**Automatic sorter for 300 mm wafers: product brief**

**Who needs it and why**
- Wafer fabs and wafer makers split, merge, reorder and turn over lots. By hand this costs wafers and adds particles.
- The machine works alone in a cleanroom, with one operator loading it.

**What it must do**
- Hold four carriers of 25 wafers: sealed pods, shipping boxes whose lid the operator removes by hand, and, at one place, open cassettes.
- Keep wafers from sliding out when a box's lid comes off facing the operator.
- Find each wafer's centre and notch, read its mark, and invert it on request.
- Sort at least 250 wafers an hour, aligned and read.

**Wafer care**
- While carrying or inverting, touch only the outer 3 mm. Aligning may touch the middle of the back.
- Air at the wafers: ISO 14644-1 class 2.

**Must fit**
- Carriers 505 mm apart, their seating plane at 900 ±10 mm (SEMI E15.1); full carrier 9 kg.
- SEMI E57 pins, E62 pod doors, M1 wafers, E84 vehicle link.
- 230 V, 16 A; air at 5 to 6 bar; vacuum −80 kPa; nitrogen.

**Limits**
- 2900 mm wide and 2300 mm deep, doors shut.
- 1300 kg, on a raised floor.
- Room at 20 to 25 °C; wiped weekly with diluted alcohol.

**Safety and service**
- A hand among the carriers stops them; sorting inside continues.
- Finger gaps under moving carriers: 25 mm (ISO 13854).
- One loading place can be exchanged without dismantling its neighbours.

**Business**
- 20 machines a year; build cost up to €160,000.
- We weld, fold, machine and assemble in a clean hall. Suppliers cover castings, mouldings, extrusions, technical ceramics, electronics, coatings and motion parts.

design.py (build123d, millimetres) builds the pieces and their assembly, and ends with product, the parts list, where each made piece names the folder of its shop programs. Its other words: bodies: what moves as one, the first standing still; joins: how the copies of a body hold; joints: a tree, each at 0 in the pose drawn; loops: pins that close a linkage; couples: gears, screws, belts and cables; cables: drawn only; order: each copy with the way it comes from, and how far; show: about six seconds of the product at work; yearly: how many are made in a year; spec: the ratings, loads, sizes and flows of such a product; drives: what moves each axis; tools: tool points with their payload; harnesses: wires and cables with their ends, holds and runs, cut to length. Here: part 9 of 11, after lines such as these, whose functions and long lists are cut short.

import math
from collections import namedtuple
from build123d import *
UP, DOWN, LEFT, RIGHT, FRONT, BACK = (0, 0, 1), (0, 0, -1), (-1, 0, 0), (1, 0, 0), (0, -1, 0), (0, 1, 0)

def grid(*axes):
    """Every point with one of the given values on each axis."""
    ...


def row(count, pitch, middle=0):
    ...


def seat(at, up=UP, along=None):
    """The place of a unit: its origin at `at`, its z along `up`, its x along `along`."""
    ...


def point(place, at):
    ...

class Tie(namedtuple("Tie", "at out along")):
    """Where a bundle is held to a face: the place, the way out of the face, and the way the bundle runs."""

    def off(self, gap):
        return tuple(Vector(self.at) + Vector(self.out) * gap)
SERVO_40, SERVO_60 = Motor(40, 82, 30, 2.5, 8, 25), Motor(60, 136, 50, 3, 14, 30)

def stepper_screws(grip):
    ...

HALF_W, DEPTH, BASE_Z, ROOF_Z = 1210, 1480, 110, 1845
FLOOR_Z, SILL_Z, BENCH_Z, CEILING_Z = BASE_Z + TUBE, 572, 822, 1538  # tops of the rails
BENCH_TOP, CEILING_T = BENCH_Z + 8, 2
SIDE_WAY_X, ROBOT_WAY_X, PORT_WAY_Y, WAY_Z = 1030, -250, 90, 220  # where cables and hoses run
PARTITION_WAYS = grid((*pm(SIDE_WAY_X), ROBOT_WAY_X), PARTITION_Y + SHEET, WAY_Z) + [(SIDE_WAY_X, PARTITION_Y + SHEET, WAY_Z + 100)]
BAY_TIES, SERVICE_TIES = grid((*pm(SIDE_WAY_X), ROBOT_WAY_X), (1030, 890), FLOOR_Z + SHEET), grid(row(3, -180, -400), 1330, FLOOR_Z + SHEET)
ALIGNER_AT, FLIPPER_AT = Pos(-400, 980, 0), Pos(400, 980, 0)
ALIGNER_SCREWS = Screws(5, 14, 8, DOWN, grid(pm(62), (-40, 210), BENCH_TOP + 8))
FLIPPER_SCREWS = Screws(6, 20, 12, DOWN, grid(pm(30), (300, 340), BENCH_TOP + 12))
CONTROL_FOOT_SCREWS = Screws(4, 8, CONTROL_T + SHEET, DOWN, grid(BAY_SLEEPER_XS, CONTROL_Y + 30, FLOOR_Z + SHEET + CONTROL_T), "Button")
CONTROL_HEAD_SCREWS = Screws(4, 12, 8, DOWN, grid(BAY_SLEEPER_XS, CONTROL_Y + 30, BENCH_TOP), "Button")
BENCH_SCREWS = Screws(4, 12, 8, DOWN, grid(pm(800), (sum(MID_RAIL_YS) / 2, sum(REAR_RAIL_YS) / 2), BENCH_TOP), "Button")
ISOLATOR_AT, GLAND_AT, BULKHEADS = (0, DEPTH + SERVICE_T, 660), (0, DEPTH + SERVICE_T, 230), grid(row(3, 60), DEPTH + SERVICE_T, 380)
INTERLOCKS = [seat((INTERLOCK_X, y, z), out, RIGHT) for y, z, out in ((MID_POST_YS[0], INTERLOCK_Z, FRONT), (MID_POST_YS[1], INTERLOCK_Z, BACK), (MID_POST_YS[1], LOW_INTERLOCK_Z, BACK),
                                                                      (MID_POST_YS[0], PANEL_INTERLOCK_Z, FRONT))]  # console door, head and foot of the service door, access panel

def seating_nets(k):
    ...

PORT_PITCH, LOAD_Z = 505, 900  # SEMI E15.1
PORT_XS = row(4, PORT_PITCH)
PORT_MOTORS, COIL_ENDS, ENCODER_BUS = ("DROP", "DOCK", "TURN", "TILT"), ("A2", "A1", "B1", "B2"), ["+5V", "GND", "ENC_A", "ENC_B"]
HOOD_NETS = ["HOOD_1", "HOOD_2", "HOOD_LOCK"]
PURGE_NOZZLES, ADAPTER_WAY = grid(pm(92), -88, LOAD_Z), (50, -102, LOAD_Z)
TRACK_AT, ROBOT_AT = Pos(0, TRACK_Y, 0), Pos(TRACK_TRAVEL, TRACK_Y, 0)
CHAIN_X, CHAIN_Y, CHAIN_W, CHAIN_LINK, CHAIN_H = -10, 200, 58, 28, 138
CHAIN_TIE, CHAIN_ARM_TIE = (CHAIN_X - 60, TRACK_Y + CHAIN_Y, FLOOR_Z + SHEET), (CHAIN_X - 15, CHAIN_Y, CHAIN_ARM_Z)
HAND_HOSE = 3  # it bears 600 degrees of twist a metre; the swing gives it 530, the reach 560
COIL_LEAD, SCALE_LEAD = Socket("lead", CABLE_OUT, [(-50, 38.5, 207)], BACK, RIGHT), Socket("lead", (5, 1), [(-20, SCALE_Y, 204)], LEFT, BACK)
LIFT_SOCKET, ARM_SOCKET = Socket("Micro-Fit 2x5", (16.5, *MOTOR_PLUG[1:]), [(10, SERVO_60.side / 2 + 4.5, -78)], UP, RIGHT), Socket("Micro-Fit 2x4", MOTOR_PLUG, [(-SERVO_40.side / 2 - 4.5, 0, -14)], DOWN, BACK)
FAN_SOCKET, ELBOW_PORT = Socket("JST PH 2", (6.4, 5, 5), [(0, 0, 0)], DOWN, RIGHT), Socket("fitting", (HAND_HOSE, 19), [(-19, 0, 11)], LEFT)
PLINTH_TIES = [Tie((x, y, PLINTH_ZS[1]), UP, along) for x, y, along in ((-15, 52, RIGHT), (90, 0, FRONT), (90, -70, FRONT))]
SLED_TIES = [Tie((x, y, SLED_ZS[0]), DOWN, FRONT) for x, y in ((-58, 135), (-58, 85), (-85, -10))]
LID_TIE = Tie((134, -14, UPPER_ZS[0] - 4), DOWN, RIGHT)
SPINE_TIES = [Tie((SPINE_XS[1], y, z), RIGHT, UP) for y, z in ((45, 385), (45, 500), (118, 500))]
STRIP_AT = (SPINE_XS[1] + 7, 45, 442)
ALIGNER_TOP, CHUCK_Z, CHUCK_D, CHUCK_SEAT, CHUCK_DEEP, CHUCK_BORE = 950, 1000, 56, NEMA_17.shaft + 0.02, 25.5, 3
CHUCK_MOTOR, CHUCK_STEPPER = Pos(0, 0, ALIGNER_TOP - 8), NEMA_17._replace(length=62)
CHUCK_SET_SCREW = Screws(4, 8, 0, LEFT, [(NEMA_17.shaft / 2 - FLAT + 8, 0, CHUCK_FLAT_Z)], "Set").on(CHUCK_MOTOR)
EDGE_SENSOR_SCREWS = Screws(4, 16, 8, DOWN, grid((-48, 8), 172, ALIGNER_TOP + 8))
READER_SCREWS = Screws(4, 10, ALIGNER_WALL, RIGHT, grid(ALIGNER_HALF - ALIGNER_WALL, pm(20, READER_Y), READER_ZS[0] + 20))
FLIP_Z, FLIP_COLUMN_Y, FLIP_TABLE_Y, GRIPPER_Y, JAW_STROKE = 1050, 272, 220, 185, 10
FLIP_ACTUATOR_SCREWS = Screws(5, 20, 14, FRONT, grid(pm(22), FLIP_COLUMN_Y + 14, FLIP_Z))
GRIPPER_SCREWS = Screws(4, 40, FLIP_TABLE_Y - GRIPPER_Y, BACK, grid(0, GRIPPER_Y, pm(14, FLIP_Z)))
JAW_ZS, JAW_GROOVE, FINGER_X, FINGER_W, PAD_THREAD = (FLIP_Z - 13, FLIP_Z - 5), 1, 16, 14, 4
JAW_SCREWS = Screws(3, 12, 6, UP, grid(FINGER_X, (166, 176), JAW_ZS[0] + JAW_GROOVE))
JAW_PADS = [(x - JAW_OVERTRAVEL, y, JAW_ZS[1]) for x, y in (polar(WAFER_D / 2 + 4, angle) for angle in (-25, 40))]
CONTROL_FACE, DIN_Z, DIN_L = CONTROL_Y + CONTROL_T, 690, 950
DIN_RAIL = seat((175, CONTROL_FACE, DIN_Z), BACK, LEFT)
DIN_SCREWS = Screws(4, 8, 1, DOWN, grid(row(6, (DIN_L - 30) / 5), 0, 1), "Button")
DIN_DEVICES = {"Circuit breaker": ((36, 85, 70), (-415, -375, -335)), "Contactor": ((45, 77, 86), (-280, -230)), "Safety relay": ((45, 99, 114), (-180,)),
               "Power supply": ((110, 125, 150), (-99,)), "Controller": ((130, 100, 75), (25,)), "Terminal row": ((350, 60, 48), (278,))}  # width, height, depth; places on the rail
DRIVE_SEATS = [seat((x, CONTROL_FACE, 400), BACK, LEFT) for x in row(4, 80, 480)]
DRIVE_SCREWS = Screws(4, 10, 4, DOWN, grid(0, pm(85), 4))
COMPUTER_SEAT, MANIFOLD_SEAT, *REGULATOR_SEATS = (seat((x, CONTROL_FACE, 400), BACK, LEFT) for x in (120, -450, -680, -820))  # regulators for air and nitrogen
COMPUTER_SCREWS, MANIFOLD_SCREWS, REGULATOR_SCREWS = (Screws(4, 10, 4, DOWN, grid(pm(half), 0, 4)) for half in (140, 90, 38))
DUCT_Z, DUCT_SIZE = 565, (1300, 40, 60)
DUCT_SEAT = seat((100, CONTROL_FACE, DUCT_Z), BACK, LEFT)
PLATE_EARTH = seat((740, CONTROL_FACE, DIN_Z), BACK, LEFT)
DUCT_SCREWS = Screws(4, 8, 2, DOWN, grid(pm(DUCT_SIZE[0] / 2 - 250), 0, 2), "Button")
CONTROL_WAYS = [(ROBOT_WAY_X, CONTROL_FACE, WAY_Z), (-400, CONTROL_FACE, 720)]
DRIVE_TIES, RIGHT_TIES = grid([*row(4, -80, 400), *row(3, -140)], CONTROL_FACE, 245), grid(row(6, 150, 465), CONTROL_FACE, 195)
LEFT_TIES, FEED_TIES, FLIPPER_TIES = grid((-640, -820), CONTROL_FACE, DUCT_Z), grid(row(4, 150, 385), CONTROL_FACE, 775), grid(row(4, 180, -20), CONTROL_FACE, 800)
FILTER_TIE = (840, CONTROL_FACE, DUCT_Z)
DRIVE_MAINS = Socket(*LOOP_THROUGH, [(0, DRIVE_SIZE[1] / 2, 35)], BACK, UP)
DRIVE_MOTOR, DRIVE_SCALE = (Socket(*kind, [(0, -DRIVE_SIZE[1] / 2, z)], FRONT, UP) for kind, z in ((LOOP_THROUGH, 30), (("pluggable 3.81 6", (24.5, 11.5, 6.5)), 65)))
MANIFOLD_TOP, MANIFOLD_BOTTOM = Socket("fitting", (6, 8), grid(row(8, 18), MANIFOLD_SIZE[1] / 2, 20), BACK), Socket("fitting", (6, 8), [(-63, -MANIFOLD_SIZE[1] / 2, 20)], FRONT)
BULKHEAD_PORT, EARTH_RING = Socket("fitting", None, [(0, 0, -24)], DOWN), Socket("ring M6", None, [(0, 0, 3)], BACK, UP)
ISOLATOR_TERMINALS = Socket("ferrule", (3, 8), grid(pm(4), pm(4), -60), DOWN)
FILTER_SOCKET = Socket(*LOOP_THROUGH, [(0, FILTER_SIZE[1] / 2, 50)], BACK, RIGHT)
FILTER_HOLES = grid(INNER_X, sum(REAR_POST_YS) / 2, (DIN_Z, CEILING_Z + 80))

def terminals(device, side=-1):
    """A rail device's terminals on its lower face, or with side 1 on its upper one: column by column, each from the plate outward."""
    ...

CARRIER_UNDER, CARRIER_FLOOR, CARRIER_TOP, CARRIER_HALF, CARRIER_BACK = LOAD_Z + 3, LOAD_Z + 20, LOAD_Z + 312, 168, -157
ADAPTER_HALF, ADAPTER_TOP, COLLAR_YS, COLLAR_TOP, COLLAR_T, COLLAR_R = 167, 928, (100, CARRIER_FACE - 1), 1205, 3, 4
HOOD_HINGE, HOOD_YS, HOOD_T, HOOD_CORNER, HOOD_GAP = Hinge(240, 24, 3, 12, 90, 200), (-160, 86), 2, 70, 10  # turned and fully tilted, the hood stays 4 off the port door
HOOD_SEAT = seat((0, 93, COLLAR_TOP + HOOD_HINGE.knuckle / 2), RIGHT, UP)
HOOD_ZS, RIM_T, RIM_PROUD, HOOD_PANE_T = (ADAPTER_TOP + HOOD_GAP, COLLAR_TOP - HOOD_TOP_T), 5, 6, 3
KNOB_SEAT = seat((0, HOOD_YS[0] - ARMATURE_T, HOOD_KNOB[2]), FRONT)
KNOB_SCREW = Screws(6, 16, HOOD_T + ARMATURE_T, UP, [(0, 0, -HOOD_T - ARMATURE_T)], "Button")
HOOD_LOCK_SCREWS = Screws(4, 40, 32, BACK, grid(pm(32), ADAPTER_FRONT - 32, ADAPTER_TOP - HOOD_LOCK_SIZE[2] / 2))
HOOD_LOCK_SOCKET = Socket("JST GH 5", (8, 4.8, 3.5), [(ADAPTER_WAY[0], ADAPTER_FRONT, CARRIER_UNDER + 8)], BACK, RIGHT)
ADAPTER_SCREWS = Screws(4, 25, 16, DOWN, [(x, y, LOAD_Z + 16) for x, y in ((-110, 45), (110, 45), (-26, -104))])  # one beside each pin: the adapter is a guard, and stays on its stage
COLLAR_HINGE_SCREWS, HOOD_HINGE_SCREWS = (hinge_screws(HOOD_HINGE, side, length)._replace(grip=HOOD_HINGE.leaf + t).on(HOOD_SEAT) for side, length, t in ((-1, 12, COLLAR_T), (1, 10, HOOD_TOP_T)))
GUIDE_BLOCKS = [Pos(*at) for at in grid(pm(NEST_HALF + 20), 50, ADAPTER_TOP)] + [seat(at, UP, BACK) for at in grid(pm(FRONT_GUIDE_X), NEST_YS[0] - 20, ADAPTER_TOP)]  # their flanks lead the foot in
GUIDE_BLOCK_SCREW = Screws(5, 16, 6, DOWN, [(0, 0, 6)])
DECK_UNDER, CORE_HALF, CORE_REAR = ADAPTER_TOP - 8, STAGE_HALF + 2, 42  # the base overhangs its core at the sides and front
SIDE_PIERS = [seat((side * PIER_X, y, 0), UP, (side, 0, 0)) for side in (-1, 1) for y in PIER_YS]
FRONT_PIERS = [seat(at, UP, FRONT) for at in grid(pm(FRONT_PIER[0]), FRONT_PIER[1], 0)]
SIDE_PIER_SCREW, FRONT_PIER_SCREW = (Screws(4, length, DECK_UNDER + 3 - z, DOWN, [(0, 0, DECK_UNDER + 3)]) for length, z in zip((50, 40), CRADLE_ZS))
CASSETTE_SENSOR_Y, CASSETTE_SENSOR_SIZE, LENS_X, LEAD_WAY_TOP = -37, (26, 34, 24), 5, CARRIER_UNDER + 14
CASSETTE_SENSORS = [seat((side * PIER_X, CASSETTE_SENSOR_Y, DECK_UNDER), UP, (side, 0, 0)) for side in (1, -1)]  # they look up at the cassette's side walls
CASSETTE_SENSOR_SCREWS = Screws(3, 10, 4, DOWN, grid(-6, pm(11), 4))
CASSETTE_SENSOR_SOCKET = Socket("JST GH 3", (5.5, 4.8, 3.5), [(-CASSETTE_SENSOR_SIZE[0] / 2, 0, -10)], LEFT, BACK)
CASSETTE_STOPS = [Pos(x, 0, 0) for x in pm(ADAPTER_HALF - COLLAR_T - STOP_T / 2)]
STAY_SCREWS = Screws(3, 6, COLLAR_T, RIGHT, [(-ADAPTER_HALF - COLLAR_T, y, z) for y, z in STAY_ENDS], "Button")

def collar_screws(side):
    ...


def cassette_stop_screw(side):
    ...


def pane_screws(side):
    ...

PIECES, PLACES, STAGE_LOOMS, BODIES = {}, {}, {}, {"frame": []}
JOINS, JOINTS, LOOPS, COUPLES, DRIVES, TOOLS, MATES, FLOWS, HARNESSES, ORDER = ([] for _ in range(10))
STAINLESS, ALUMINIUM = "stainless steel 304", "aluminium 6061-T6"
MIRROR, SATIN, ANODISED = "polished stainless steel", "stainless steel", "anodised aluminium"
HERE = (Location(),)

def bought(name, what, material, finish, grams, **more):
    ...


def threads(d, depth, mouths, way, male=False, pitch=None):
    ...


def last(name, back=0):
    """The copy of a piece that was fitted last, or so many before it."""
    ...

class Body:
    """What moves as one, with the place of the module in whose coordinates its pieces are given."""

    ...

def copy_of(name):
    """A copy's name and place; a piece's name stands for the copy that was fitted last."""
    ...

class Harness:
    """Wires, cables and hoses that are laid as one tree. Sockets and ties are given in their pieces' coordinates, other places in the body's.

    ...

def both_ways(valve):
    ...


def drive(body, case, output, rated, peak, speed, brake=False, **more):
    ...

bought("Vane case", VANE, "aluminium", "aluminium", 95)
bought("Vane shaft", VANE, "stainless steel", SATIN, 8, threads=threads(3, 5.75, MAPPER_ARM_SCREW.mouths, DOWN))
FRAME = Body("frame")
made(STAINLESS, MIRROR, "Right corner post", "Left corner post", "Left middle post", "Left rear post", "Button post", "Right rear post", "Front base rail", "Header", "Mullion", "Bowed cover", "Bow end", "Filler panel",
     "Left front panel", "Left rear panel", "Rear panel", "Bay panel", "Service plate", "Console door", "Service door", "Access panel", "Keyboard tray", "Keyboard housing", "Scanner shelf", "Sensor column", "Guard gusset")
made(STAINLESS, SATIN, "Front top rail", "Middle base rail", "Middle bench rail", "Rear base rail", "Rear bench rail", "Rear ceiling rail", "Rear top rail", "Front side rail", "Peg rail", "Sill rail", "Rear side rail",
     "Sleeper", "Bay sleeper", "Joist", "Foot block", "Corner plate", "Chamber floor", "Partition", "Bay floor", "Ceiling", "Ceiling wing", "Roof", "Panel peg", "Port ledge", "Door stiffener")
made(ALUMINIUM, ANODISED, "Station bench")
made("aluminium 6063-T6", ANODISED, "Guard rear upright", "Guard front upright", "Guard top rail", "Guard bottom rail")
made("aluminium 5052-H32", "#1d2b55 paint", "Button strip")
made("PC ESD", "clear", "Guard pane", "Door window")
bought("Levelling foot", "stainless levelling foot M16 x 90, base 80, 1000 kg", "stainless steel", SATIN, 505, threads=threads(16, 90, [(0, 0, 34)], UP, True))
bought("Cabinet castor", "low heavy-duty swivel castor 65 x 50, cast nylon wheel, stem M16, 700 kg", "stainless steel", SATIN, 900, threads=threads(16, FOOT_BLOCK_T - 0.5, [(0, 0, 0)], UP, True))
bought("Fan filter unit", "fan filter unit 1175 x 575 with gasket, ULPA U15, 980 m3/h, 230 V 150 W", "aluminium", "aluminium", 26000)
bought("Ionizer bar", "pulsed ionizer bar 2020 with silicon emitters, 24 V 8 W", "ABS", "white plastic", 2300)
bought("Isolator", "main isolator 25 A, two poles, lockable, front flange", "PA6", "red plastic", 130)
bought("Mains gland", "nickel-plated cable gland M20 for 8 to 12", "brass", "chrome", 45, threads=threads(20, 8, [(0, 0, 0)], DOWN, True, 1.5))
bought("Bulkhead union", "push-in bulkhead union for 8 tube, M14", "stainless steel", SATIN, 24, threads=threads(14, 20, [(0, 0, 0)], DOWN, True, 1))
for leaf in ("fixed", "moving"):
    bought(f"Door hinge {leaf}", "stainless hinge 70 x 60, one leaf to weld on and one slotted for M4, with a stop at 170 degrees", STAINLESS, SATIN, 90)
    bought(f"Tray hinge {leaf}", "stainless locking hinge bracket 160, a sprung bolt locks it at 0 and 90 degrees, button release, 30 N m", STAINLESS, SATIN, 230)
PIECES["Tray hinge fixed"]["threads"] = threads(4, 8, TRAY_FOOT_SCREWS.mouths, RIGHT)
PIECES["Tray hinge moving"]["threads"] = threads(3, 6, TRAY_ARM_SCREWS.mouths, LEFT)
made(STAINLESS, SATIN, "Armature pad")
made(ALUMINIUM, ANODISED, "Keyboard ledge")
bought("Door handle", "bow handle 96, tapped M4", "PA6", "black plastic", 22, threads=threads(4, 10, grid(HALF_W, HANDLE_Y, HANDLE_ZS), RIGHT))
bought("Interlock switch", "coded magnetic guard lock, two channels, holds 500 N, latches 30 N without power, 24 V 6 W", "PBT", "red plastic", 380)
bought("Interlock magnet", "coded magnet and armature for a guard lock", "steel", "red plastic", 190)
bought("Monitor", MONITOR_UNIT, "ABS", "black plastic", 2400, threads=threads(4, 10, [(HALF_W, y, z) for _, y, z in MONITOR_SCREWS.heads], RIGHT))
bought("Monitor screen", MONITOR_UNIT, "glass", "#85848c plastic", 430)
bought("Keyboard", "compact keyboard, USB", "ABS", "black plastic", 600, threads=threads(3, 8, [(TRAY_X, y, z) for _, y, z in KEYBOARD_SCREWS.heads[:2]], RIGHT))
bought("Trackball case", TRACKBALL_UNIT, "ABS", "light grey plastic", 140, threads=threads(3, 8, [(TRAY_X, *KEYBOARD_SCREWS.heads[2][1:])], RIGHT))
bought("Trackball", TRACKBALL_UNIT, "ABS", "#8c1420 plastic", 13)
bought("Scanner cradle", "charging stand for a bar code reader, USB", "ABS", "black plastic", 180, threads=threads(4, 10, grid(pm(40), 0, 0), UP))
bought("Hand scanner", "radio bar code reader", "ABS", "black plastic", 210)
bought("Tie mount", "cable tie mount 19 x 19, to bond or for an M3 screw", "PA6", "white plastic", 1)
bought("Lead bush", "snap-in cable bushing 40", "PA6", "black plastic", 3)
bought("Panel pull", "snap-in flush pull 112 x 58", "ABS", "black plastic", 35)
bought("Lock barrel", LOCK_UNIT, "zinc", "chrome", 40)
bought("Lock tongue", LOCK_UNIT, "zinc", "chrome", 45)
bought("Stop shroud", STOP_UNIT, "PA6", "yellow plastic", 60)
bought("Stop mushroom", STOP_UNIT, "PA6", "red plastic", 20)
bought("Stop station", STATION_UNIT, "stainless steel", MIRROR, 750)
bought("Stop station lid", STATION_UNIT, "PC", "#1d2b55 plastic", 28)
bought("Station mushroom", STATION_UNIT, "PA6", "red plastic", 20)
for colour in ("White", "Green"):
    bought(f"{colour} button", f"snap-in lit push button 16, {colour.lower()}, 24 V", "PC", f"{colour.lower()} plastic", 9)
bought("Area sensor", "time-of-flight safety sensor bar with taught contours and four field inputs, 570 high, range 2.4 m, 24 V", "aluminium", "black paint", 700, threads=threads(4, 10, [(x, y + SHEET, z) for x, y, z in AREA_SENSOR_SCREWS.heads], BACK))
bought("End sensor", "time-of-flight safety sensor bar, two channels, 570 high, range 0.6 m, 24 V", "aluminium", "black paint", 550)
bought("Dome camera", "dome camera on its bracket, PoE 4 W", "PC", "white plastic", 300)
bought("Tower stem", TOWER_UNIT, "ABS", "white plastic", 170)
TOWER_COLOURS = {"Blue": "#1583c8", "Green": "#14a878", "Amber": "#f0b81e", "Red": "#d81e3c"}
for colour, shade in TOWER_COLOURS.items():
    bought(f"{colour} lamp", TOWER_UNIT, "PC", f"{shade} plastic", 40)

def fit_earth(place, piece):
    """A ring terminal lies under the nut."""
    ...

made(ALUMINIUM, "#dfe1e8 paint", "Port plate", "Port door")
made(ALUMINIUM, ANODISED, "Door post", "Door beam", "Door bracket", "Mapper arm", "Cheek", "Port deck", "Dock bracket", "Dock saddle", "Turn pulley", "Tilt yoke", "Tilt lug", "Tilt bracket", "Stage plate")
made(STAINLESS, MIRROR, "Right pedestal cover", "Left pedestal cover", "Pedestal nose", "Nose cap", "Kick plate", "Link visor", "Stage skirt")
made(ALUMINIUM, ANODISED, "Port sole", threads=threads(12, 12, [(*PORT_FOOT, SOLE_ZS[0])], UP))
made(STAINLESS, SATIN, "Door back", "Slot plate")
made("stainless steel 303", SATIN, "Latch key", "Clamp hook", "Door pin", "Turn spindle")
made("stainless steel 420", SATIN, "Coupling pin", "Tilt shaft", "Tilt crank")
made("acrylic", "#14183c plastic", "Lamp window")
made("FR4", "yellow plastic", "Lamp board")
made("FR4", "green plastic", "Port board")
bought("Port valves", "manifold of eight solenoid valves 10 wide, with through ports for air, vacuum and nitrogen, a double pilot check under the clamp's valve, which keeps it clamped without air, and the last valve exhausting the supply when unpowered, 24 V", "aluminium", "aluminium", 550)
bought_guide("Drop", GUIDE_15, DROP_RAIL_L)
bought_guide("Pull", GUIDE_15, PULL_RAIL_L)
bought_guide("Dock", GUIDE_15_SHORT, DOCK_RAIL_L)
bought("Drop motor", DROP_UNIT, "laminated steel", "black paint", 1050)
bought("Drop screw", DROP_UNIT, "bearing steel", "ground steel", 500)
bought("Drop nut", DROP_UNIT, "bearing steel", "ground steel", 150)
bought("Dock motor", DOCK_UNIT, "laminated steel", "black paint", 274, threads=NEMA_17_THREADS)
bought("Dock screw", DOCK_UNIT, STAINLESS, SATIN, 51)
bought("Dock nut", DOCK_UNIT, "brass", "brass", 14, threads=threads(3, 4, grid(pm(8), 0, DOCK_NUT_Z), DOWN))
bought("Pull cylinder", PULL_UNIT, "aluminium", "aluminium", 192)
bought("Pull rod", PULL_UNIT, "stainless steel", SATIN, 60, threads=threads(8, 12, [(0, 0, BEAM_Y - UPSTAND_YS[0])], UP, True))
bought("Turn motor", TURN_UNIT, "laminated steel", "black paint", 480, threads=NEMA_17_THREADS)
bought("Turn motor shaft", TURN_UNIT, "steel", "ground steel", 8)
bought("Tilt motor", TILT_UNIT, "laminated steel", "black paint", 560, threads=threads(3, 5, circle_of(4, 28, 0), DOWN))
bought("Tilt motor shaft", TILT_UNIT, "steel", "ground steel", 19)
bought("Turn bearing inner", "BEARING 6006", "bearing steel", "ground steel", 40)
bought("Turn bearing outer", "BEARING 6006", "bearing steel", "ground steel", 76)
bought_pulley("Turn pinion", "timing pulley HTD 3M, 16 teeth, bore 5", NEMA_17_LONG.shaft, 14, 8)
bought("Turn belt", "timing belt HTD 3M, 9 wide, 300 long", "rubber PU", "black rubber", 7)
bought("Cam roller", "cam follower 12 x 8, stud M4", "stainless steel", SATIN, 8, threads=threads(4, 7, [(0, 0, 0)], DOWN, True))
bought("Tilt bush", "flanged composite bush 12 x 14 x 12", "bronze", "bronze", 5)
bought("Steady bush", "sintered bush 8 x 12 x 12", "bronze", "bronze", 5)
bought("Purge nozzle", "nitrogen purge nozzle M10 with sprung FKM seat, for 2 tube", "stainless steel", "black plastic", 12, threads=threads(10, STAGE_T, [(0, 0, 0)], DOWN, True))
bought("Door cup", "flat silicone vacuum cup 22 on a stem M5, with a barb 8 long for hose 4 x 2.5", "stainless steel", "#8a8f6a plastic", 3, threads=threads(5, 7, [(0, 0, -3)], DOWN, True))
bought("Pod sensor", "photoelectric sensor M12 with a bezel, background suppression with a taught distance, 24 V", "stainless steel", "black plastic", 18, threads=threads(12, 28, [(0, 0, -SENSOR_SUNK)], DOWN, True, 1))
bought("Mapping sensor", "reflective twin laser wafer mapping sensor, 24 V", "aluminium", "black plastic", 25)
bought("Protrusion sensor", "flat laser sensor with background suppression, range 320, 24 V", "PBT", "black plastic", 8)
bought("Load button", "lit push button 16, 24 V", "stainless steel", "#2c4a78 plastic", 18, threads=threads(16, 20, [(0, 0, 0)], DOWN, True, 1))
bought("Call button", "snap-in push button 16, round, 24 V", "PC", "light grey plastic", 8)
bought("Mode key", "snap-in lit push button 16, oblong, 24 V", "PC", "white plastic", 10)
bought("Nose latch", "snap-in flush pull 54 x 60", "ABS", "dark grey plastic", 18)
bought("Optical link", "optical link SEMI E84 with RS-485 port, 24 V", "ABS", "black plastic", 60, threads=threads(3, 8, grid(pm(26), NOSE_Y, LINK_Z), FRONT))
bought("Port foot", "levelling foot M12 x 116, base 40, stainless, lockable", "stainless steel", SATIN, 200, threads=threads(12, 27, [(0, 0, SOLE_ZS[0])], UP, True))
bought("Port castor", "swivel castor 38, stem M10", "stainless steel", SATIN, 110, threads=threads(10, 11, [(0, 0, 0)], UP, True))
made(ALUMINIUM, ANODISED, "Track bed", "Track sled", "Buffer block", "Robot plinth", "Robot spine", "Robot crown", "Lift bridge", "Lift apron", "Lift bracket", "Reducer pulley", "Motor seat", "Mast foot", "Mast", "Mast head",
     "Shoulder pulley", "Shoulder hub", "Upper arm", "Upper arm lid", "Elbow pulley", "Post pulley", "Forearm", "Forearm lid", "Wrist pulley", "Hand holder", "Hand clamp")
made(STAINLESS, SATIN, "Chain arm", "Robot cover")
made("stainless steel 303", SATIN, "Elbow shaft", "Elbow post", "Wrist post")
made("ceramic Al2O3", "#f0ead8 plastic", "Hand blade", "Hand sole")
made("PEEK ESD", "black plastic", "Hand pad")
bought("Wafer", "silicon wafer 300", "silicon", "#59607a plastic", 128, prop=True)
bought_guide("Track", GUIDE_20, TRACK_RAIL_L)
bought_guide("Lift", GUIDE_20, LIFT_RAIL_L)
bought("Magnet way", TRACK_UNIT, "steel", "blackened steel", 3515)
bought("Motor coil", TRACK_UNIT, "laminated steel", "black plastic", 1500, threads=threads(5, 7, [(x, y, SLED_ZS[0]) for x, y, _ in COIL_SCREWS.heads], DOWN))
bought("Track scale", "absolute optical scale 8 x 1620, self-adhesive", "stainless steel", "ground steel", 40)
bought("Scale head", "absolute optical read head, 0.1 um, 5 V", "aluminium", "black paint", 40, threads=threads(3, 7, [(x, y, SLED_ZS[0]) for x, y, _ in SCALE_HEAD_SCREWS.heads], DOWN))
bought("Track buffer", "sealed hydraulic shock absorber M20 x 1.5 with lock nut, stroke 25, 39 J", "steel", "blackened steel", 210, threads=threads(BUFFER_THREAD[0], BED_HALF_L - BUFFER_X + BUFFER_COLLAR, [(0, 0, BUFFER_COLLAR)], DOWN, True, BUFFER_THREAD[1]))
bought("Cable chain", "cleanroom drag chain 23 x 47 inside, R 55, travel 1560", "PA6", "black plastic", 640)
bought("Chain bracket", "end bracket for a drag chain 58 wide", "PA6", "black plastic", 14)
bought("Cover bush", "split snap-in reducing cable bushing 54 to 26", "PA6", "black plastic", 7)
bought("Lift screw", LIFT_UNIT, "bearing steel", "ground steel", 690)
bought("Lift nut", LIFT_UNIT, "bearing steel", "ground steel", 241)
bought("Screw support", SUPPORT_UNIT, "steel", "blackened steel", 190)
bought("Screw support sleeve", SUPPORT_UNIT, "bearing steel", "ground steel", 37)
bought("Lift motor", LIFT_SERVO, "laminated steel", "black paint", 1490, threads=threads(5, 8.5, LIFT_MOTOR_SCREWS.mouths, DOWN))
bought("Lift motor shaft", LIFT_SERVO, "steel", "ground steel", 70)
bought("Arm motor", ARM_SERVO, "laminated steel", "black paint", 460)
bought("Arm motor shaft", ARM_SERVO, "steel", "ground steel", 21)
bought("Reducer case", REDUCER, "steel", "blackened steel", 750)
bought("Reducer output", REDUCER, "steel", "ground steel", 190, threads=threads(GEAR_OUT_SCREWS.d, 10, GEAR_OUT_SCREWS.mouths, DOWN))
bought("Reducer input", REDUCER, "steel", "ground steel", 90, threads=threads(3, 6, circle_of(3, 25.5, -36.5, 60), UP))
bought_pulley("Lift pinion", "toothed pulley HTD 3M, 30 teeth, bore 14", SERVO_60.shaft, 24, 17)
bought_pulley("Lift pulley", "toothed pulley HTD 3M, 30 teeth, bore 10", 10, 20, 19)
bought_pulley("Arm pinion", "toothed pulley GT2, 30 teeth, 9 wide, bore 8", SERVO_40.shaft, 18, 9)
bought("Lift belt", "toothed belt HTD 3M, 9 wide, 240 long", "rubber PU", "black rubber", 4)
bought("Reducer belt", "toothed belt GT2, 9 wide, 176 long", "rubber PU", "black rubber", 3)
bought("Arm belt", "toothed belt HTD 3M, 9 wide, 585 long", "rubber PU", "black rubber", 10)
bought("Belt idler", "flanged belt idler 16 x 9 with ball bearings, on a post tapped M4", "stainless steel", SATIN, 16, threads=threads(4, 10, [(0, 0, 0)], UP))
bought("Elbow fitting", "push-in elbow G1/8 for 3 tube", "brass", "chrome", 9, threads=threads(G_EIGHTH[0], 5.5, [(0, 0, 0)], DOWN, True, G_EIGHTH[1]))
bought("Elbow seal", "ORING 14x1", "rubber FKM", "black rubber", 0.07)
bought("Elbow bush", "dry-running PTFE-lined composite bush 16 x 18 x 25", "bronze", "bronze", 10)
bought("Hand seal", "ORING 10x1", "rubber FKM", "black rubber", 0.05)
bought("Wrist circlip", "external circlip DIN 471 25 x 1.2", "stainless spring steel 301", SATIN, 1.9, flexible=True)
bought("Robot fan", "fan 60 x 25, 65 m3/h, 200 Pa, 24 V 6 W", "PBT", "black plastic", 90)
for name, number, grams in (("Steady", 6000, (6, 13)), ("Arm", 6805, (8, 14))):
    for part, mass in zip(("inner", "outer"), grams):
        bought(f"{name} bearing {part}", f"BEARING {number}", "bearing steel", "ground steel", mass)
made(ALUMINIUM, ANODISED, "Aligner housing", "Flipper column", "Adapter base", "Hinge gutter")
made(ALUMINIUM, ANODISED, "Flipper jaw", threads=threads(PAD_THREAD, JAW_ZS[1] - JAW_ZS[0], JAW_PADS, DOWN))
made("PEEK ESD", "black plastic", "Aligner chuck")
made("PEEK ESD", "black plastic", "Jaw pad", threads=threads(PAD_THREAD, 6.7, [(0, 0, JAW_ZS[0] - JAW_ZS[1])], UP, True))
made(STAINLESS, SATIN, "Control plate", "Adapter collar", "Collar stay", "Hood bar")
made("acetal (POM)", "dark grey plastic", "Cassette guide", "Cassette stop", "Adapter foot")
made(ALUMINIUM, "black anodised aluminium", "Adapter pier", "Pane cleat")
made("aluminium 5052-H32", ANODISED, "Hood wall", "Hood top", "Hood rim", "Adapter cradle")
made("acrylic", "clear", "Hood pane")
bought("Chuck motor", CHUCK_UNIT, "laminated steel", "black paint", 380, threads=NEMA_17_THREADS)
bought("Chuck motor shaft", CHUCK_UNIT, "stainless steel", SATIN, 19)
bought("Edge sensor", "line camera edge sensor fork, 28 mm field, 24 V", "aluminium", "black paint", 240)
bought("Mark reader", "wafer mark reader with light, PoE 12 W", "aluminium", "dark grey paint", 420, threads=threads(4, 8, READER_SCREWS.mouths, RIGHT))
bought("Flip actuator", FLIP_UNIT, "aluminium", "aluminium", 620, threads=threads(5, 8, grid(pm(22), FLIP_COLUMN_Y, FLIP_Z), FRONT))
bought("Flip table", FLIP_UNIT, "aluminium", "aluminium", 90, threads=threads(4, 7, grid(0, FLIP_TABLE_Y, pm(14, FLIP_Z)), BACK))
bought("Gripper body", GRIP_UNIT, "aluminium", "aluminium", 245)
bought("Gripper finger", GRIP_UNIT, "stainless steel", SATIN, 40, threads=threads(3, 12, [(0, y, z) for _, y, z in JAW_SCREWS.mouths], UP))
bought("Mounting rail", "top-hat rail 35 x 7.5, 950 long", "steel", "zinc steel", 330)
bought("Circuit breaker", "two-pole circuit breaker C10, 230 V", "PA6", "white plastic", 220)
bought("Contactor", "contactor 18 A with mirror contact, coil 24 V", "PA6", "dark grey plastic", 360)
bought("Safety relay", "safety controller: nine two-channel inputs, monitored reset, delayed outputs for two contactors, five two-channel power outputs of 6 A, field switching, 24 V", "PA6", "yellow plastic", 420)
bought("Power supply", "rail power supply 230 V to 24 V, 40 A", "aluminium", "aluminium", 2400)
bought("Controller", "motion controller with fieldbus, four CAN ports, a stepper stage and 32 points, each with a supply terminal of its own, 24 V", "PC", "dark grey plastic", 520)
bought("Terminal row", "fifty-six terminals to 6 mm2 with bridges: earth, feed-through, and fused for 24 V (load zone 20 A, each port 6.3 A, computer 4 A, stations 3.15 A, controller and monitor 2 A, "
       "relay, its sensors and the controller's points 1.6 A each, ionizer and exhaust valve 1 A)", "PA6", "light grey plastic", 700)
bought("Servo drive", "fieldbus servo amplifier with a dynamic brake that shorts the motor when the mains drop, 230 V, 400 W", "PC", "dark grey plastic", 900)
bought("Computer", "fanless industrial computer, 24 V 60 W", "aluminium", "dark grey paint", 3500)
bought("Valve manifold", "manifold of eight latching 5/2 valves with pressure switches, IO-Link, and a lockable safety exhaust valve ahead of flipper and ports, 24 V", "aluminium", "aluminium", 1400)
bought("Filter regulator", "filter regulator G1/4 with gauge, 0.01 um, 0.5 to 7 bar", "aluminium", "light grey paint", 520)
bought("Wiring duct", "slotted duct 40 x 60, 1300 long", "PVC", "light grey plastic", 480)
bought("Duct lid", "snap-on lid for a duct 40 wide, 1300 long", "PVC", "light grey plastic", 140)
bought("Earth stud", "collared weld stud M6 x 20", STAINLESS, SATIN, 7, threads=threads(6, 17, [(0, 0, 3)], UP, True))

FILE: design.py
PIECES["Earth nut"] = {"bought": "ISO4032 M6", "material": "stainless steel A2", "finish": SATIN}
bought("Shipping box", "front opening shipping box for 25 wafers of 300, lid off", "PC", "clear white", 3200, prop=True)
bought("Hood knob", "mushroom knob 42 with a brass insert M6", "PA6", "black plastic", 40, threads=threads(6, 14, KNOB_SCREW.mouths, UP))
bought("Hood lock", "small coded magnetic guard lock, two channels, holds 200 N, 24 V 4 W", "PBT", "black plastic", 260)
bought("Cassette sensor", "photoelectric sensor 34 x 26 x 24, background suppression with a taught distance, 24 V", "PBT", "dark blue plastic", 30, threads=threads(3, 6.75, CASSETTE_SENSOR_SCREWS.mouths, DOWN))
bought("Hood armature", "coded armature for a small guard lock", "steel", SATIN, 95)
for leaf in ("fixed", "moving"):
    bought(f"Hood hinge {leaf}", "stainless torque hinge 240 x 48, 4.5 N m, stop at 90 degrees", STAINLESS, SATIN, 200)  # the hood's weight asks for 3.5

def fit_controls():
    rail = FRAME.at(DIN_RAIL)
    steps = [FRAME.put("Control plate", UP, 10), rail.put("Mounting rail", UP, 20), rail.screw(DIN_SCREWS)]
    steps += [rail.put(name, UP, 20, grid(places, 0, 0), snap=last("Mounting rail")) for name, (_, places) in DIN_DEVICES.items()]
    for piece, screws, seats in (("Servo drive", DRIVE_SCREWS, DRIVE_SEATS), ("Computer", COMPUTER_SCREWS, [COMPUTER_SEAT]),
                                 ("Valve manifold", MANIFOLD_SCREWS, [MANIFOLD_SEAT]), ("Filter regulator", REGULATOR_SCREWS, REGULATOR_SEATS), ("Wiring duct", DUCT_SCREWS, [DUCT_SEAT])):
        steps += [FRAME.put(piece, BACK, 20, seats), FRAME.screw(screws.on(*seats))]
    steps += fit_earth(PLATE_EARTH, "Control plate")
    return [{"group": "controls", "steps": steps}, {"put": ["@controls"], "path": [(0, 0, BENCH_Z - FLOOR_Z), (0, 400, 0)]}, FRAME.screw(CONTROL_FOOT_SCREWS),
            FRAME.lead("Station bench", [(0, 0, 10), (0, DEPTH / 2, 0)]), FRAME.screw(BENCH_SCREWS), FRAME.screw(CONTROL_HEAD_SCREWS)]


def fit_aligner():
    base, chuck = FRAME.at(ALIGNER_AT), Body("chuck", ALIGNER_AT)
    steps = [base.put("Aligner housing", UP, 10), base.unit("Chuck motor", DOWN, 160, [CHUCK_MOTOR], (chuck, "Chuck motor shaft")), base.screw(stepper_screws(4).on(CHUCK_MOTOR)),
             chuck.put("Aligner chuck", UP, 40), chuck.screw(CHUCK_SET_SCREW), base.put("Edge sensor", UP, 20), base.screw(EDGE_SENSOR_SCREWS),
             base.put("Mark reader", RIGHT, 30), base.screw(READER_SCREWS)]
    base.joint("hinge", chuck, point(CHUCK_MOTOR, (0, 0, 0)), UP)
    drive(chuck, last("Chuck motor"), last("Chuck motor shaft"), 0.3, 0.4, 360)
    TOOLS.append({"on": last("Aligner chuck"), "at": point(base.place, (0, 0, CHUCK_Z)), "payload_kg": 0.15})
    return base.group("aligner", steps, BACK, 600) + [base.screw(ALIGNER_SCREWS)]


def fit_flipper():
    base = FRAME.at(FLIPPER_AT)
    flip, right, left = (Body(name, FLIPPER_AT) for name in ("flip", "right jaw", "left jaw"))
    base.joint("hinge", flip, (0, FLIP_TABLE_Y + 10, FLIP_Z), BACK, (0, 180))
    steps = [base.put("Flipper column", UP, 10), base.unit("Flip actuator", FRONT, 20, HERE, (flip, "Flip table")), base.screw(FLIP_ACTUATOR_SCREWS),
             flip.step(flip.copies("Gripper body") + right.copies("Gripper finger", [(FINGER_X, 0, 0)]) + left.copies("Gripper finger", [(-FINGER_X, 0, 0)]), FRONT, 20), flip.screw(GRIPPER_SCREWS)]
    for side, jaw, place in ((1, right, Location()), (-1, left, Pos(0, 0, sum(JAW_ZS)) * Rot(0, 180, 0))):
        steps += [jaw.put("Flipper jaw", DOWN, 30, [place]), jaw.screw(JAW_SCREWS.on(Pos((side - 1) * FINGER_X, 0, 0))),
                  jaw.put("Jaw pad", UP, 15, [(side * x, y, z) for x, y, z in JAW_PADS])]
        flip.joint("slide", jaw, (side * FINGER_X, GRIPPER_Y + 5, FLIP_Z), (side, 0, 0), (0, JAW_STROKE))
        drive(jaw, last("Gripper body"), last("Gripper finger", side > 0), 20, 24, 30)
    drive(flip, last("Flip actuator"), last("Flip table"), 1.8, 2.2, 120)
    return base.group("flipper", steps, BACK, 600) + [base.screw(FLIPPER_SCREWS)]


def stage_of(n):
    return Body(f"tilt {n}", PLACES["Stage plate"][n - 1]), [f"Coupling pin-{3 * n - k}" for k in range(3)]


def wire_hood(n, stage):
    """The leads of lock and cassette sensors go down the spindle with the stage's; the port board passes the lock's on to the safety relay."""
    loom = STAGE_LOOMS[n]
    loom.body = stage
    loom.wires("J12", loom.end("hood", "Hood lock", HOOD_LOCK_SOCKET, ["+24V", "GND", *HOOD_NETS]), "AWG26 flex", 0.17)
    loom.run("yoke", 170, (20, -75, 840), (44, -98, 866), ADAPTER_WAY, "hood", cover="sleeve")
    x, y, z = ADAPTER_WAY[0], CASSETTE_SENSOR_Y, (CARRIER_UNDER + LEAD_WAY_TOP) / 2
    for k, side, length, rise in ((2, 1, 265, (54, -98)), (3, -1, 365, (46, -98))):
        loom.wires("J12", loom.end(f"seated {k}", last("Cassette sensor", 3 - k), CASSETTE_SENSOR_SOCKET, seating_nets(k)), "AWG26 flex", 0.03)
        loom.run("yoke", length, (26 + 4 * side, -66, 842), (rise[0], -90, 868), (*rise, LOAD_Z - 3), (rise[0], -84, z), (rise[0], y - 12, z), (x + 20 * side, y, z), (side * (CORE_HALF - 25), y, z), f"seated {k}", cover="sleeve")


def fit_adapter(n):
    stage, _ = stage_of(n)
    hood = Body("hood", stage.place * HOOD_SEAT * Rot(0, 0, -HOOD_HINGE.swing) * HOOD_SEAT.inverse())
    steps = [stage.put("Adapter base", UP, 10), stage.put("Hood lock", FRONT, 20), stage.screw(HOOD_LOCK_SCREWS), stage.put("Cassette guide", UP, 20, GUIDE_BLOCKS), stage.screw(GUIDE_BLOCK_SCREW.on(*GUIDE_BLOCKS)),
             stage.put("Cassette sensor", DOWN, 15, CASSETTE_SENSORS), stage.screw(CASSETTE_SENSOR_SCREWS.on(*CASSETTE_SENSORS)),
             stage.put("Adapter pier", DOWN, 15, SIDE_PIERS + FRONT_PIERS), stage.put("Adapter cradle", DOWN, 15), stage.screw(FRONT_PIER_SCREW.on(*FRONT_PIERS)),
             stage.put("Adapter foot", DOWN, 15, SIDE_PIERS), stage.screw(SIDE_PIER_SCREW.on(*SIDE_PIERS)),
             stage.put("Adapter collar", UP, 30), stage.screw(collar_screws(-1)), stage.screw(collar_screws(1)), stage.put("Collar stay", LEFT, 10), stage.screw(STAY_SCREWS),
             stage.put("Cassette stop", UP, 30, CASSETTE_STOPS), stage.screw(cassette_stop_screw(-1)), stage.screw(cassette_stop_screw(1)),
             stage.step(stage.copies("Hood hinge fixed", [HOOD_SEAT]) + hood.copies("Hood hinge moving", [HOOD_SEAT]), UP, 20), stage.put("Hinge gutter", DOWN, 20), stage.screw(COLLAR_HINGE_SCREWS)]
    knob = hood.at(KNOB_SEAT)
    frame = [hood.put("Hood wall", UP, 10), hood.put("Hood top", UP, 10, weld=last("Hood wall")), hood.put("Hood rim", DOWN, 10, weld=last("Hood wall"))]  # TIG welded, then anodised
    for side in (-1, 1):
        out = (side, 0, 0)
        frame += [hood.put("Hood pane", (-side, 0, 0), 30, [(side * (ADAPTER_HALF - HOOD_T - HOOD_PANE_T / 2), 0, 0)]),
                  hood.put("Pane cleat", out, 15, [seat(at, out) for at in pane_screws(side).mouths]), hood.screw(pane_screws(side))]
    steps += hood.group("hood", [*frame, hood.put("Hood armature", FRONT, 20), knob.put("Hood knob", UP, 15), knob.screw(KNOB_SCREW)], FRONT, 40)
    stage.joint("hinge", hood, point(HOOD_SEAT, (0, 0, 0)), RIGHT, (0, HOOD_HINGE.swing), holds_by=[last("Hood hinge moving"), last("Hood hinge fixed")])
    MATES.append([last("Adapter base"), "FOUP base", point(stage.place, (0, 0, LOAD_Z)), UP])
    wire_hood(n, stage)
    return stage.group("adapter", steps + [hood.put("Hood bar", DOWN, 20), hood.screw(HOOD_HINGE_SCREWS)], UP, 70) + [{"put": stage.screw(ADAPTER_SCREWS)["put"], "path": [(0, 0, 80), (0, -250, 0)]}]


def load_box(n):
    stage, pins = stage_of(n)
    return [stage.put("Shipping box", UP, 100, rests=pins)]


# ---- Wiring and hoses of the cabinet: laid before the skins go on
MAINS, PHASES, GASES = ["L", "N", "PE"], ["U", "V", "W", "PE"], ["VACUUM", "AIR", "N2"]


def just_before(piece):
    """The step at which a unit is connected while it is still held in the hand."""
    steps = [step["put"] for step in ORDER if "put" in step]
    return next(before[0] for before, step in zip(steps, steps[1:]) if copy_of(piece)[0] in step)


def cabinet_harness(name):
    return Harness(name, FRAME, after=last("Bulkhead union"))


def screw_down(loom, key, copy, first, nets, side=-1):
    """An end on a rail device's terminals, from this one onward."""
    return loom.end(key, copy, terminals(copy.rsplit("-", 1)[0], side).only(*range(first, first + len(nets))), nets)


def lay_in_duct(loom, deep, drops):
    """drops: for each breakout's x, the ends that leave there, each with its free length and the x of the duct's slot that it passes."""
    y, via = CONTROL_FACE + deep, []
    for before, x in zip([0, *drops], drops):
        via += [abs(x - before) + 1, loom.fork(f"duct {x}", (x, y, DUCT_Z), RIGHT)]
        for key, length, slot in drops[x]:
            rise = math.copysign(DUCT_SIZE[1] / 2, loom.card["ends"][key]["at"][2] - DUCT_Z)
            loom.run(via[-1], length, (slot, y, DUCT_Z + rise), key, cover="ties")
    loom.run(*via[1:], cover="ties", **{"in": last("Wiring duct")})


def circuit(name):
    return [f"L_{name}", f"N_{name}"]


def wire_mains():
    loom = cabinet_harness("Mains lead")
    loom.nets["site"], loom.card["ends"]["site"] = MAINS, {"by": "open", "at": tuple(Vector(GLAND_AT) + Vector(0, 50, 0)), "out": FRONT}
    loom.nets["strip"], loom.card["ends"]["strip"] = MAINS, {"by": "strip", "at": (0, 1350, 540), "along": UP}
    loom.cable("site", "strip", "2.5 rubber cable", 11, 10)
    loom.wires("strip", loom.end("isolator", "Isolator", ISOLATOR_TERMINALS.only(2, 4), MAINS[:2]), "2.5 mm2", 10)
    loom.wires("strip", loom.end("site stud", "Earth stud-1", EARTH_RING, ["PE"]), "2.5 mm2", 0)
    loom.card["holds"]["gland"] = {"by": last("Mains gland"), "at": tuple(Vector(GLAND_AT) + Vector(0, 10, 0)), "along": BACK}
    loom.run("site", 40, "gland", 400, (0, 1410, 260), (0, 1355, 420), "strip")
    loom.run("strip", 170, (0, 1358, 635), "isolator")
    loom.run("strip", 275, (36, 1385, 660), "site stud")

    loom, live = cabinet_harness("Feed"), circuit("ON")
    loom.end("isolator", "Isolator", ISOLATOR_TERMINALS.only(1, 3), live)
    breakers = [screw_down(loom, f"breaker {k}", f"Circuit breaker-{k}", 1, live, 1) for k in (3, 2, 1)]
    for first, second in zip(["isolator", *breakers], breakers):  # twin ferrules
        loom.wires(first, second, "2.5 mm2", 10)
    screw_down(loom, "earth terminals", "Terminal row", 1, ["PE"] * 2, 1)
    for k, key in enumerate(("frame stud", "plate stud"), 2):
        loom.wires("earth terminals", loom.end(key, f"Earth stud-{k}", EARTH_RING, ["PE"]), "2.5 mm2", 0)
    ties = loom.bridges("plate", "Control plate", FEED_TIES, BACK, RIGHT, 8)
    loom.run("isolator", 65, loom.fork("earth", (0, 1385, 700), UP), 165, (0, 1375, 790), loom.tie("bench", "Station bench", Tie((0, 1310, BENCH_Z), DOWN, FRONT), 4.5),
             110, loom.fork("row", (20, 1215, 785), (0.5, -1, 0)), 160, *ties, 185, (725, 1160, 755), "plate stud", cover="ties")
    loom.run("earth", 115, "frame stud")
    loom.run("row", 95, "earth terminals")
    loom.run(ties[4], 75, breakers[0], 100, (530, 1180, 775), breakers[1], 100, (570, 1180, 775), breakers[2])

    loom, poles = cabinet_harness("Contactor links"), [*circuit("HALF"), "+24V_HALF", "MIRROR_HALF"]
    for k in (1, 2):
        loom.end(f"contactor {k}", f"Contactor-{k}", terminals("Contactor", 1).only(2, 4, 6, 8), poles)
    loom.wires("contactor 1", "contactor 2", "2.5 mm2", 10)
    loom.run("contactor 1", 115, (430, 1190, 775), "contactor 2")

    loom, fused, drives, supply, fans = cabinet_harness("Mains"), *map(circuit, ("FUSED", "DRIVES", "SUPPLY", "FANS"))
    for k, nets in enumerate((fans, supply, fused), 1):
        screw_down(loom, f"breaker {k}", f"Circuit breaker-{k}", 1, nets)
    for k, nets in enumerate((fused, drives), 1):
        loom.end(f"contactor {k}", f"Contactor-{k}", terminals("Contactor").only(1, 3), nets)
    screw_down(loom, "terminals", "Terminal row", 1, ["PE"] * 3 + sorted(fans * 2))  # the earth terminals are bridged, and fed from the frame's stud
    screw_down(loom, "supply", "Power supply", 1, supply + ["PE"])
    for k in range(1, 5):
        loom.end(f"drive {k}", f"Servo drive-{k}", DRIVE_MAINS, (drives + ["PE"]) * 2, keyed="alike")
    for k in range(1, 4):
        loom.end(f"filter {k}", f"Fan filter unit-{k}", FILTER_SOCKET, (fans + ["PE"]) * 2, fitted_in_place=True)
    for first, second, nets, amps in (("breaker 3", "contactor 1", fused, 5), ("contactor 2", "drive 1", drives, 5), ("breaker 2", "supply", supply, 4.5), ("breaker 1", "terminals", fans, 2),
                                      ("terminals", "supply", ["PE"], 0), ("terminals", "drive 1", ["PE"], 0), *((f"drive {k}", f"drive {k + 1}", drives + ["PE"], 3) for k in (1, 2, 3))):
        loom.wires(first, second, "1.5 mm2", amps, nets)
    for first, second in (("terminals", "filter 3"), ("filter 3", "filter 2"), ("filter 2", "filter 1")):
        loom.cable(first, second, "1 cable", 6.3, 2, fans + ["PE"])
    lay_in_duct(loom, 16, {300: [("terminals", 315, 75), ("supply", 85, 325)], 400: [("drive 1", 105, 375), ("contactor 2", 105, 425)], 450: [("drive 2", 105, 425)],
                           500: [("contactor 1", 100, 475), ("breaker 3", 100, 525), ("drive 3", 105, 525)], 550: [("breaker 2", 105, 575), ("drive 4", 105, 575)], 650: [("breaker 1", 110, 625)]})
    (x, y, low), (_, _, high) = FILTER_HOLES
    ceiling = loom.line("ceiling", "Ceiling", grid(row(10, -185, 190), y, CEILING_Z + CEILING_T), UP, LEFT, 3.3, tape=True)
    (plate,) = loom.bridges("plate", "Control plate", [FILTER_TIE], BACK, RIGHT, 8)
    loom.run("duct 650", 195, (750, CONTROL_FACE + 16, DUCT_Z), plate)
    loom.run(plate, 1605, (960, 1220, 580), (1060, 1410, 650), (x, y, low), (x + 40, y, low + 50), (x + 40, y, high - 50), (x, y, high), ceiling[0], cover="sleeve")  # against the edges of the post's holes
    loom.run(*ceiling[:3], 170, "filter 3", 165, *ceiling[4:11], 170, "filter 2", 165, *ceiling[12:], 180, "filter 1")


def wire_robot():
    """By the chain to the sled; in a U to the lift; up the reducers' tubes to the reach motor and the arm. These are tied at mid-swing, and take 165 degrees each way."""
    loom = cabinet_harness("Robot")
    data, brake, scale, fan = ["DATA+", "DATA-"], ["BRAKE+", "BRAKE-"], ["+5V", "GND", "SCALE_A", "SCALE_B"], ["+24V", "FAN"]
    ties = loom.bridges("plate", "Control plate", DRIVE_TIES, BACK, LEFT, 7, 13, 15, 18)
    motors = (("track", "Motor coil", COIL_LEAD, PHASES, 6.2, 3), ("lift", "Lift motor", LIFT_SOCKET, PHASES + brake, 7, 2.8), ("swing", "Arm motor-1", ARM_SOCKET, PHASES, 5.2, 1), ("reach", "Arm motor-2", ARM_SOCKET, PHASES, 5.2, 1))
    for k, (axis, piece, lead, cores, d, amps) in enumerate(motors, 1):
        power, pair = ([net if net == "PE" else f"{axis.upper()}_{net}" for net in nets] for nets in (cores, data))
        pins = power if axis == "track" else [*power[:2], None, pair[0], *power[4:5], *power[2:4], None, pair[1], *power[5:]]  # an empty column parts the phases from the low voltages
        source, kind = loom.end(f"drive {k}", f"Servo drive-{k}", DRIVE_MOTOR, power, fitted_in_place=True, keyed="by coding pins"), f"{0.5 if amps > 2 else 0.34} screened robot cable"
        loom.end(axis, piece, lead, pins, fitted_in_place=lead.by != "lead", after=copy_of(piece)[0])
        loom.run(source, 125, ties[8 - 2 * k])
        if axis == "reach":  # its jacket ends on the spine: only single fine wires bear the swing's twist
            loom.nets["strip"], loom.card["ends"]["strip"] = power, {"by": "strip", "body": "track", "at": point(ROBOT_AT, STRIP_AT), "along": UP}
            loom.cable(source, "strip", kind, d, amps)
            loom.wires("strip", axis, "AWG22 PTFE flex 600 V", amps, power)
        else:
            loom.cable(source, axis, kind, d, amps, power)
        if axis != "track":  # each encoder has a screened pair and a socket of its own
            loom.cable(loom.end(f"encoder {k}", f"Servo drive-{k}", DRIVE_SCALE, pair, fitted_in_place=True, keyed="by coding pins"), axis, "0.14 screened twisted pair torsion cable", 2.5, 0.1, pair)
            loom.run(f"encoder {k}", 140, ties[8 - 2 * k])
    loom.end("feedback", "Servo drive-1", DRIVE_SCALE, scale + fan, fitted_in_place=True)
    loom.cable("feedback", loom.end("scale", "Scale head", SCALE_LEAD, scale), "0.14 screened robot cable", 4.4, 0.2)
    loom.cable("feedback", loom.end("fan", "Robot fan", FAN_SOCKET, fan, fitted_in_place=True, after=last("Robot cover")), "0.14 robot cable", 3.2, 0.25)
    loom.hoses(loom.end("valve", "Valve manifold", MANIFOLD_BOTTOM, ["HAND"]), loom.end("hand", "Elbow fitting", ELBOW_PORT, ["HAND"]), HAND_HOSE)
    bay, (chain,) = loom.bridges("bay", "Bay floor", BAY_TIES[4:], UP, FRONT, 20), loom.bridges("chain", "Chamber floor", [CHAIN_TIE], UP, RIGHT, 20)
    loom.run("feedback", 140, ties[6])
    loom.run(*ties, 275, (-205, 1185, 232), CONTROL_WAYS[0], *bay, 420, PARTITION_WAYS[2], (-205, 660, 190), chain, cover="ties")
    loom.run("valve", 385, (-360, 1200, 270), (-285, 1195, 228), (ROBOT_WAY_X - 14, CONTROL_FACE, WAY_Z), bay[0])
    loom.body = FRAME.at(ROBOT_AT)
    (arm,) = loom.bridges("arm", "Chain arm", [CHAIN_ARM_TIE], DOWN, RIGHT, 18)
    bend, low, top = CHAIN_H / 2, CHAIN_TIE[2] + CHAIN_LINK / 2, CHAIN_TIE[2] + CHAIN_H - CHAIN_LINK / 2
    loom.run(chain, 1185, (bend, CHAIN_Y, low), (bend + (top - low) / 2, CHAIN_Y, (low + top) / 2), (bend, CHAIN_Y, top), arm, chain=True, **{"in": last("Cable chain")})
    loom.later = {"after": last("Scale head")}
    under = loom.line("sled", "Track sled", [tie.at for tie in SLED_TIES[:2]], DOWN, FRONT, 5.3)
    loom.run(arm, 220, (-75, 208, 280), (-105, 212, 245), (-75, 185, 212), *under, 48, "track")
    loom.run(under[-1], 110, loom.tie("coil's end", "Track sled", SLED_TIES[2], 2.3), 110, "scale")
    loom.later = {"after": last("Robot crown")}
    low, high, wing = (loom.tie(key, "Robot spine", tie, 7) for key, tie in zip(("low", "high", "wing"), SPINE_TIES))
    rear, side, front = (loom.tie(key, "Robot plinth", tie, gap) for key, tie, gap in zip(("rear", "side", "front"), PLINTH_TIES, (5.5, 1.8, 1.8)))
    loom.run(arm, 97, (-64, 184, 287), loom.fork("inlet", (-68, 135, 286), FRONT), 163, (-92, 70, 312), low, 57, "strip", 58, high)
    loom.run(high, 225, (-102, 42, 545), (-102, 82, 580), (-102, 121, 545), wing, cover="ties")
    loom.run("inlet", 131, (-68, 78, 260), rear, 173, (58, 58, 268), "lift")
    loom.run(rear, 134, side, 70.2, front, 98, "fan")
    loom.run(wing, 388, (-92, 112, 340), (-42, 62, 291), (8, 10, 283), "swing")
    loom.later = {"after": "Arm motor-2"}
    motor = loom.tie("motor", "Arm motor-2", Tie((-SERVO_40.side / 2, 0, -76), LEFT, UP), 5.5)
    loom.run(wing, 635, (-95, 108, 355), (-50, 58, 295), (-6, 7, 322), (0, 0, 360), (0, 0, 440), motor)
    loom.run(motor, 54.5, "reach")
    loom.body, loom.later = FRAME.at(PLACES["Upper arm"][0]), {"after": last("Upper arm lid")}
    lid = loom.tie("lid", "Upper arm lid", LID_TIE, 1.6)
    loom.run(motor, 330, (0, 0, 720), (-2, 0, 800), (18, 0, 824), (50, -5, 820), (102, -14, 799), lid, 53, "hand")


def channels(device):
    return [f"{device}_1", f"{device}_2"]


LOW_VOLTS, TOWER_NETS = ["+24V", "GND"], ["GND", *(colour.upper() for colour in TOWER_COLOURS)]
ZONES, FIELDS, TURNING = ([f"{name}{n}" for n in range(1, len(PORT_XS) + 1)] for name in ("ZONE", "FIELD", "TURNING"))  # for each port: its motors' supply, its blanking, and the controller's request for that
SAFE_SUPPLIES = [*ZONES, "+24V_TURN"]  # the turn motors have one of their own: the relay blanks a field only while all four zones are off
SENSOR_FEEDS = ["+24V_GUARDS", "+24V_POINTS"]  # fused 1.6 A for the thin cores to sensors, locks and buttons
GUARD_NETS = {"stop": channels("TEST") + channels("STOP"), "station": channels("TEST") + channels("STATION"), "area": LOW_VOLTS + channels("AREA") + FIELDS, "end": LOW_VOLTS + channels("END"), "hood": HOOD_NETS,
              **{f"lock {k}": [*LOW_VOLTS, *channels(f"DOOR{k}"), f"LOCK{k}"] for k in range(1, len(INTERLOCKS) + 1)}}
BUTTON_NETS = [["+24V", name, f"{name}_LAMP"] for name in ("PAUSE", "START", "UNLOCK", "RESET")]  # the last two go to the safety relay
CHUCK_NETS, EDGE_NETS, VALVE_NETS = [f"CHUCK_{end}" for end in COIL_ENDS] + ENCODER_BUS, LOW_VOLTS + both_ways("EDGE"), ["+24V", None, "GND", "IO_LINK"]
PORT_BUS = ["CAN_H", "CAN_L"]
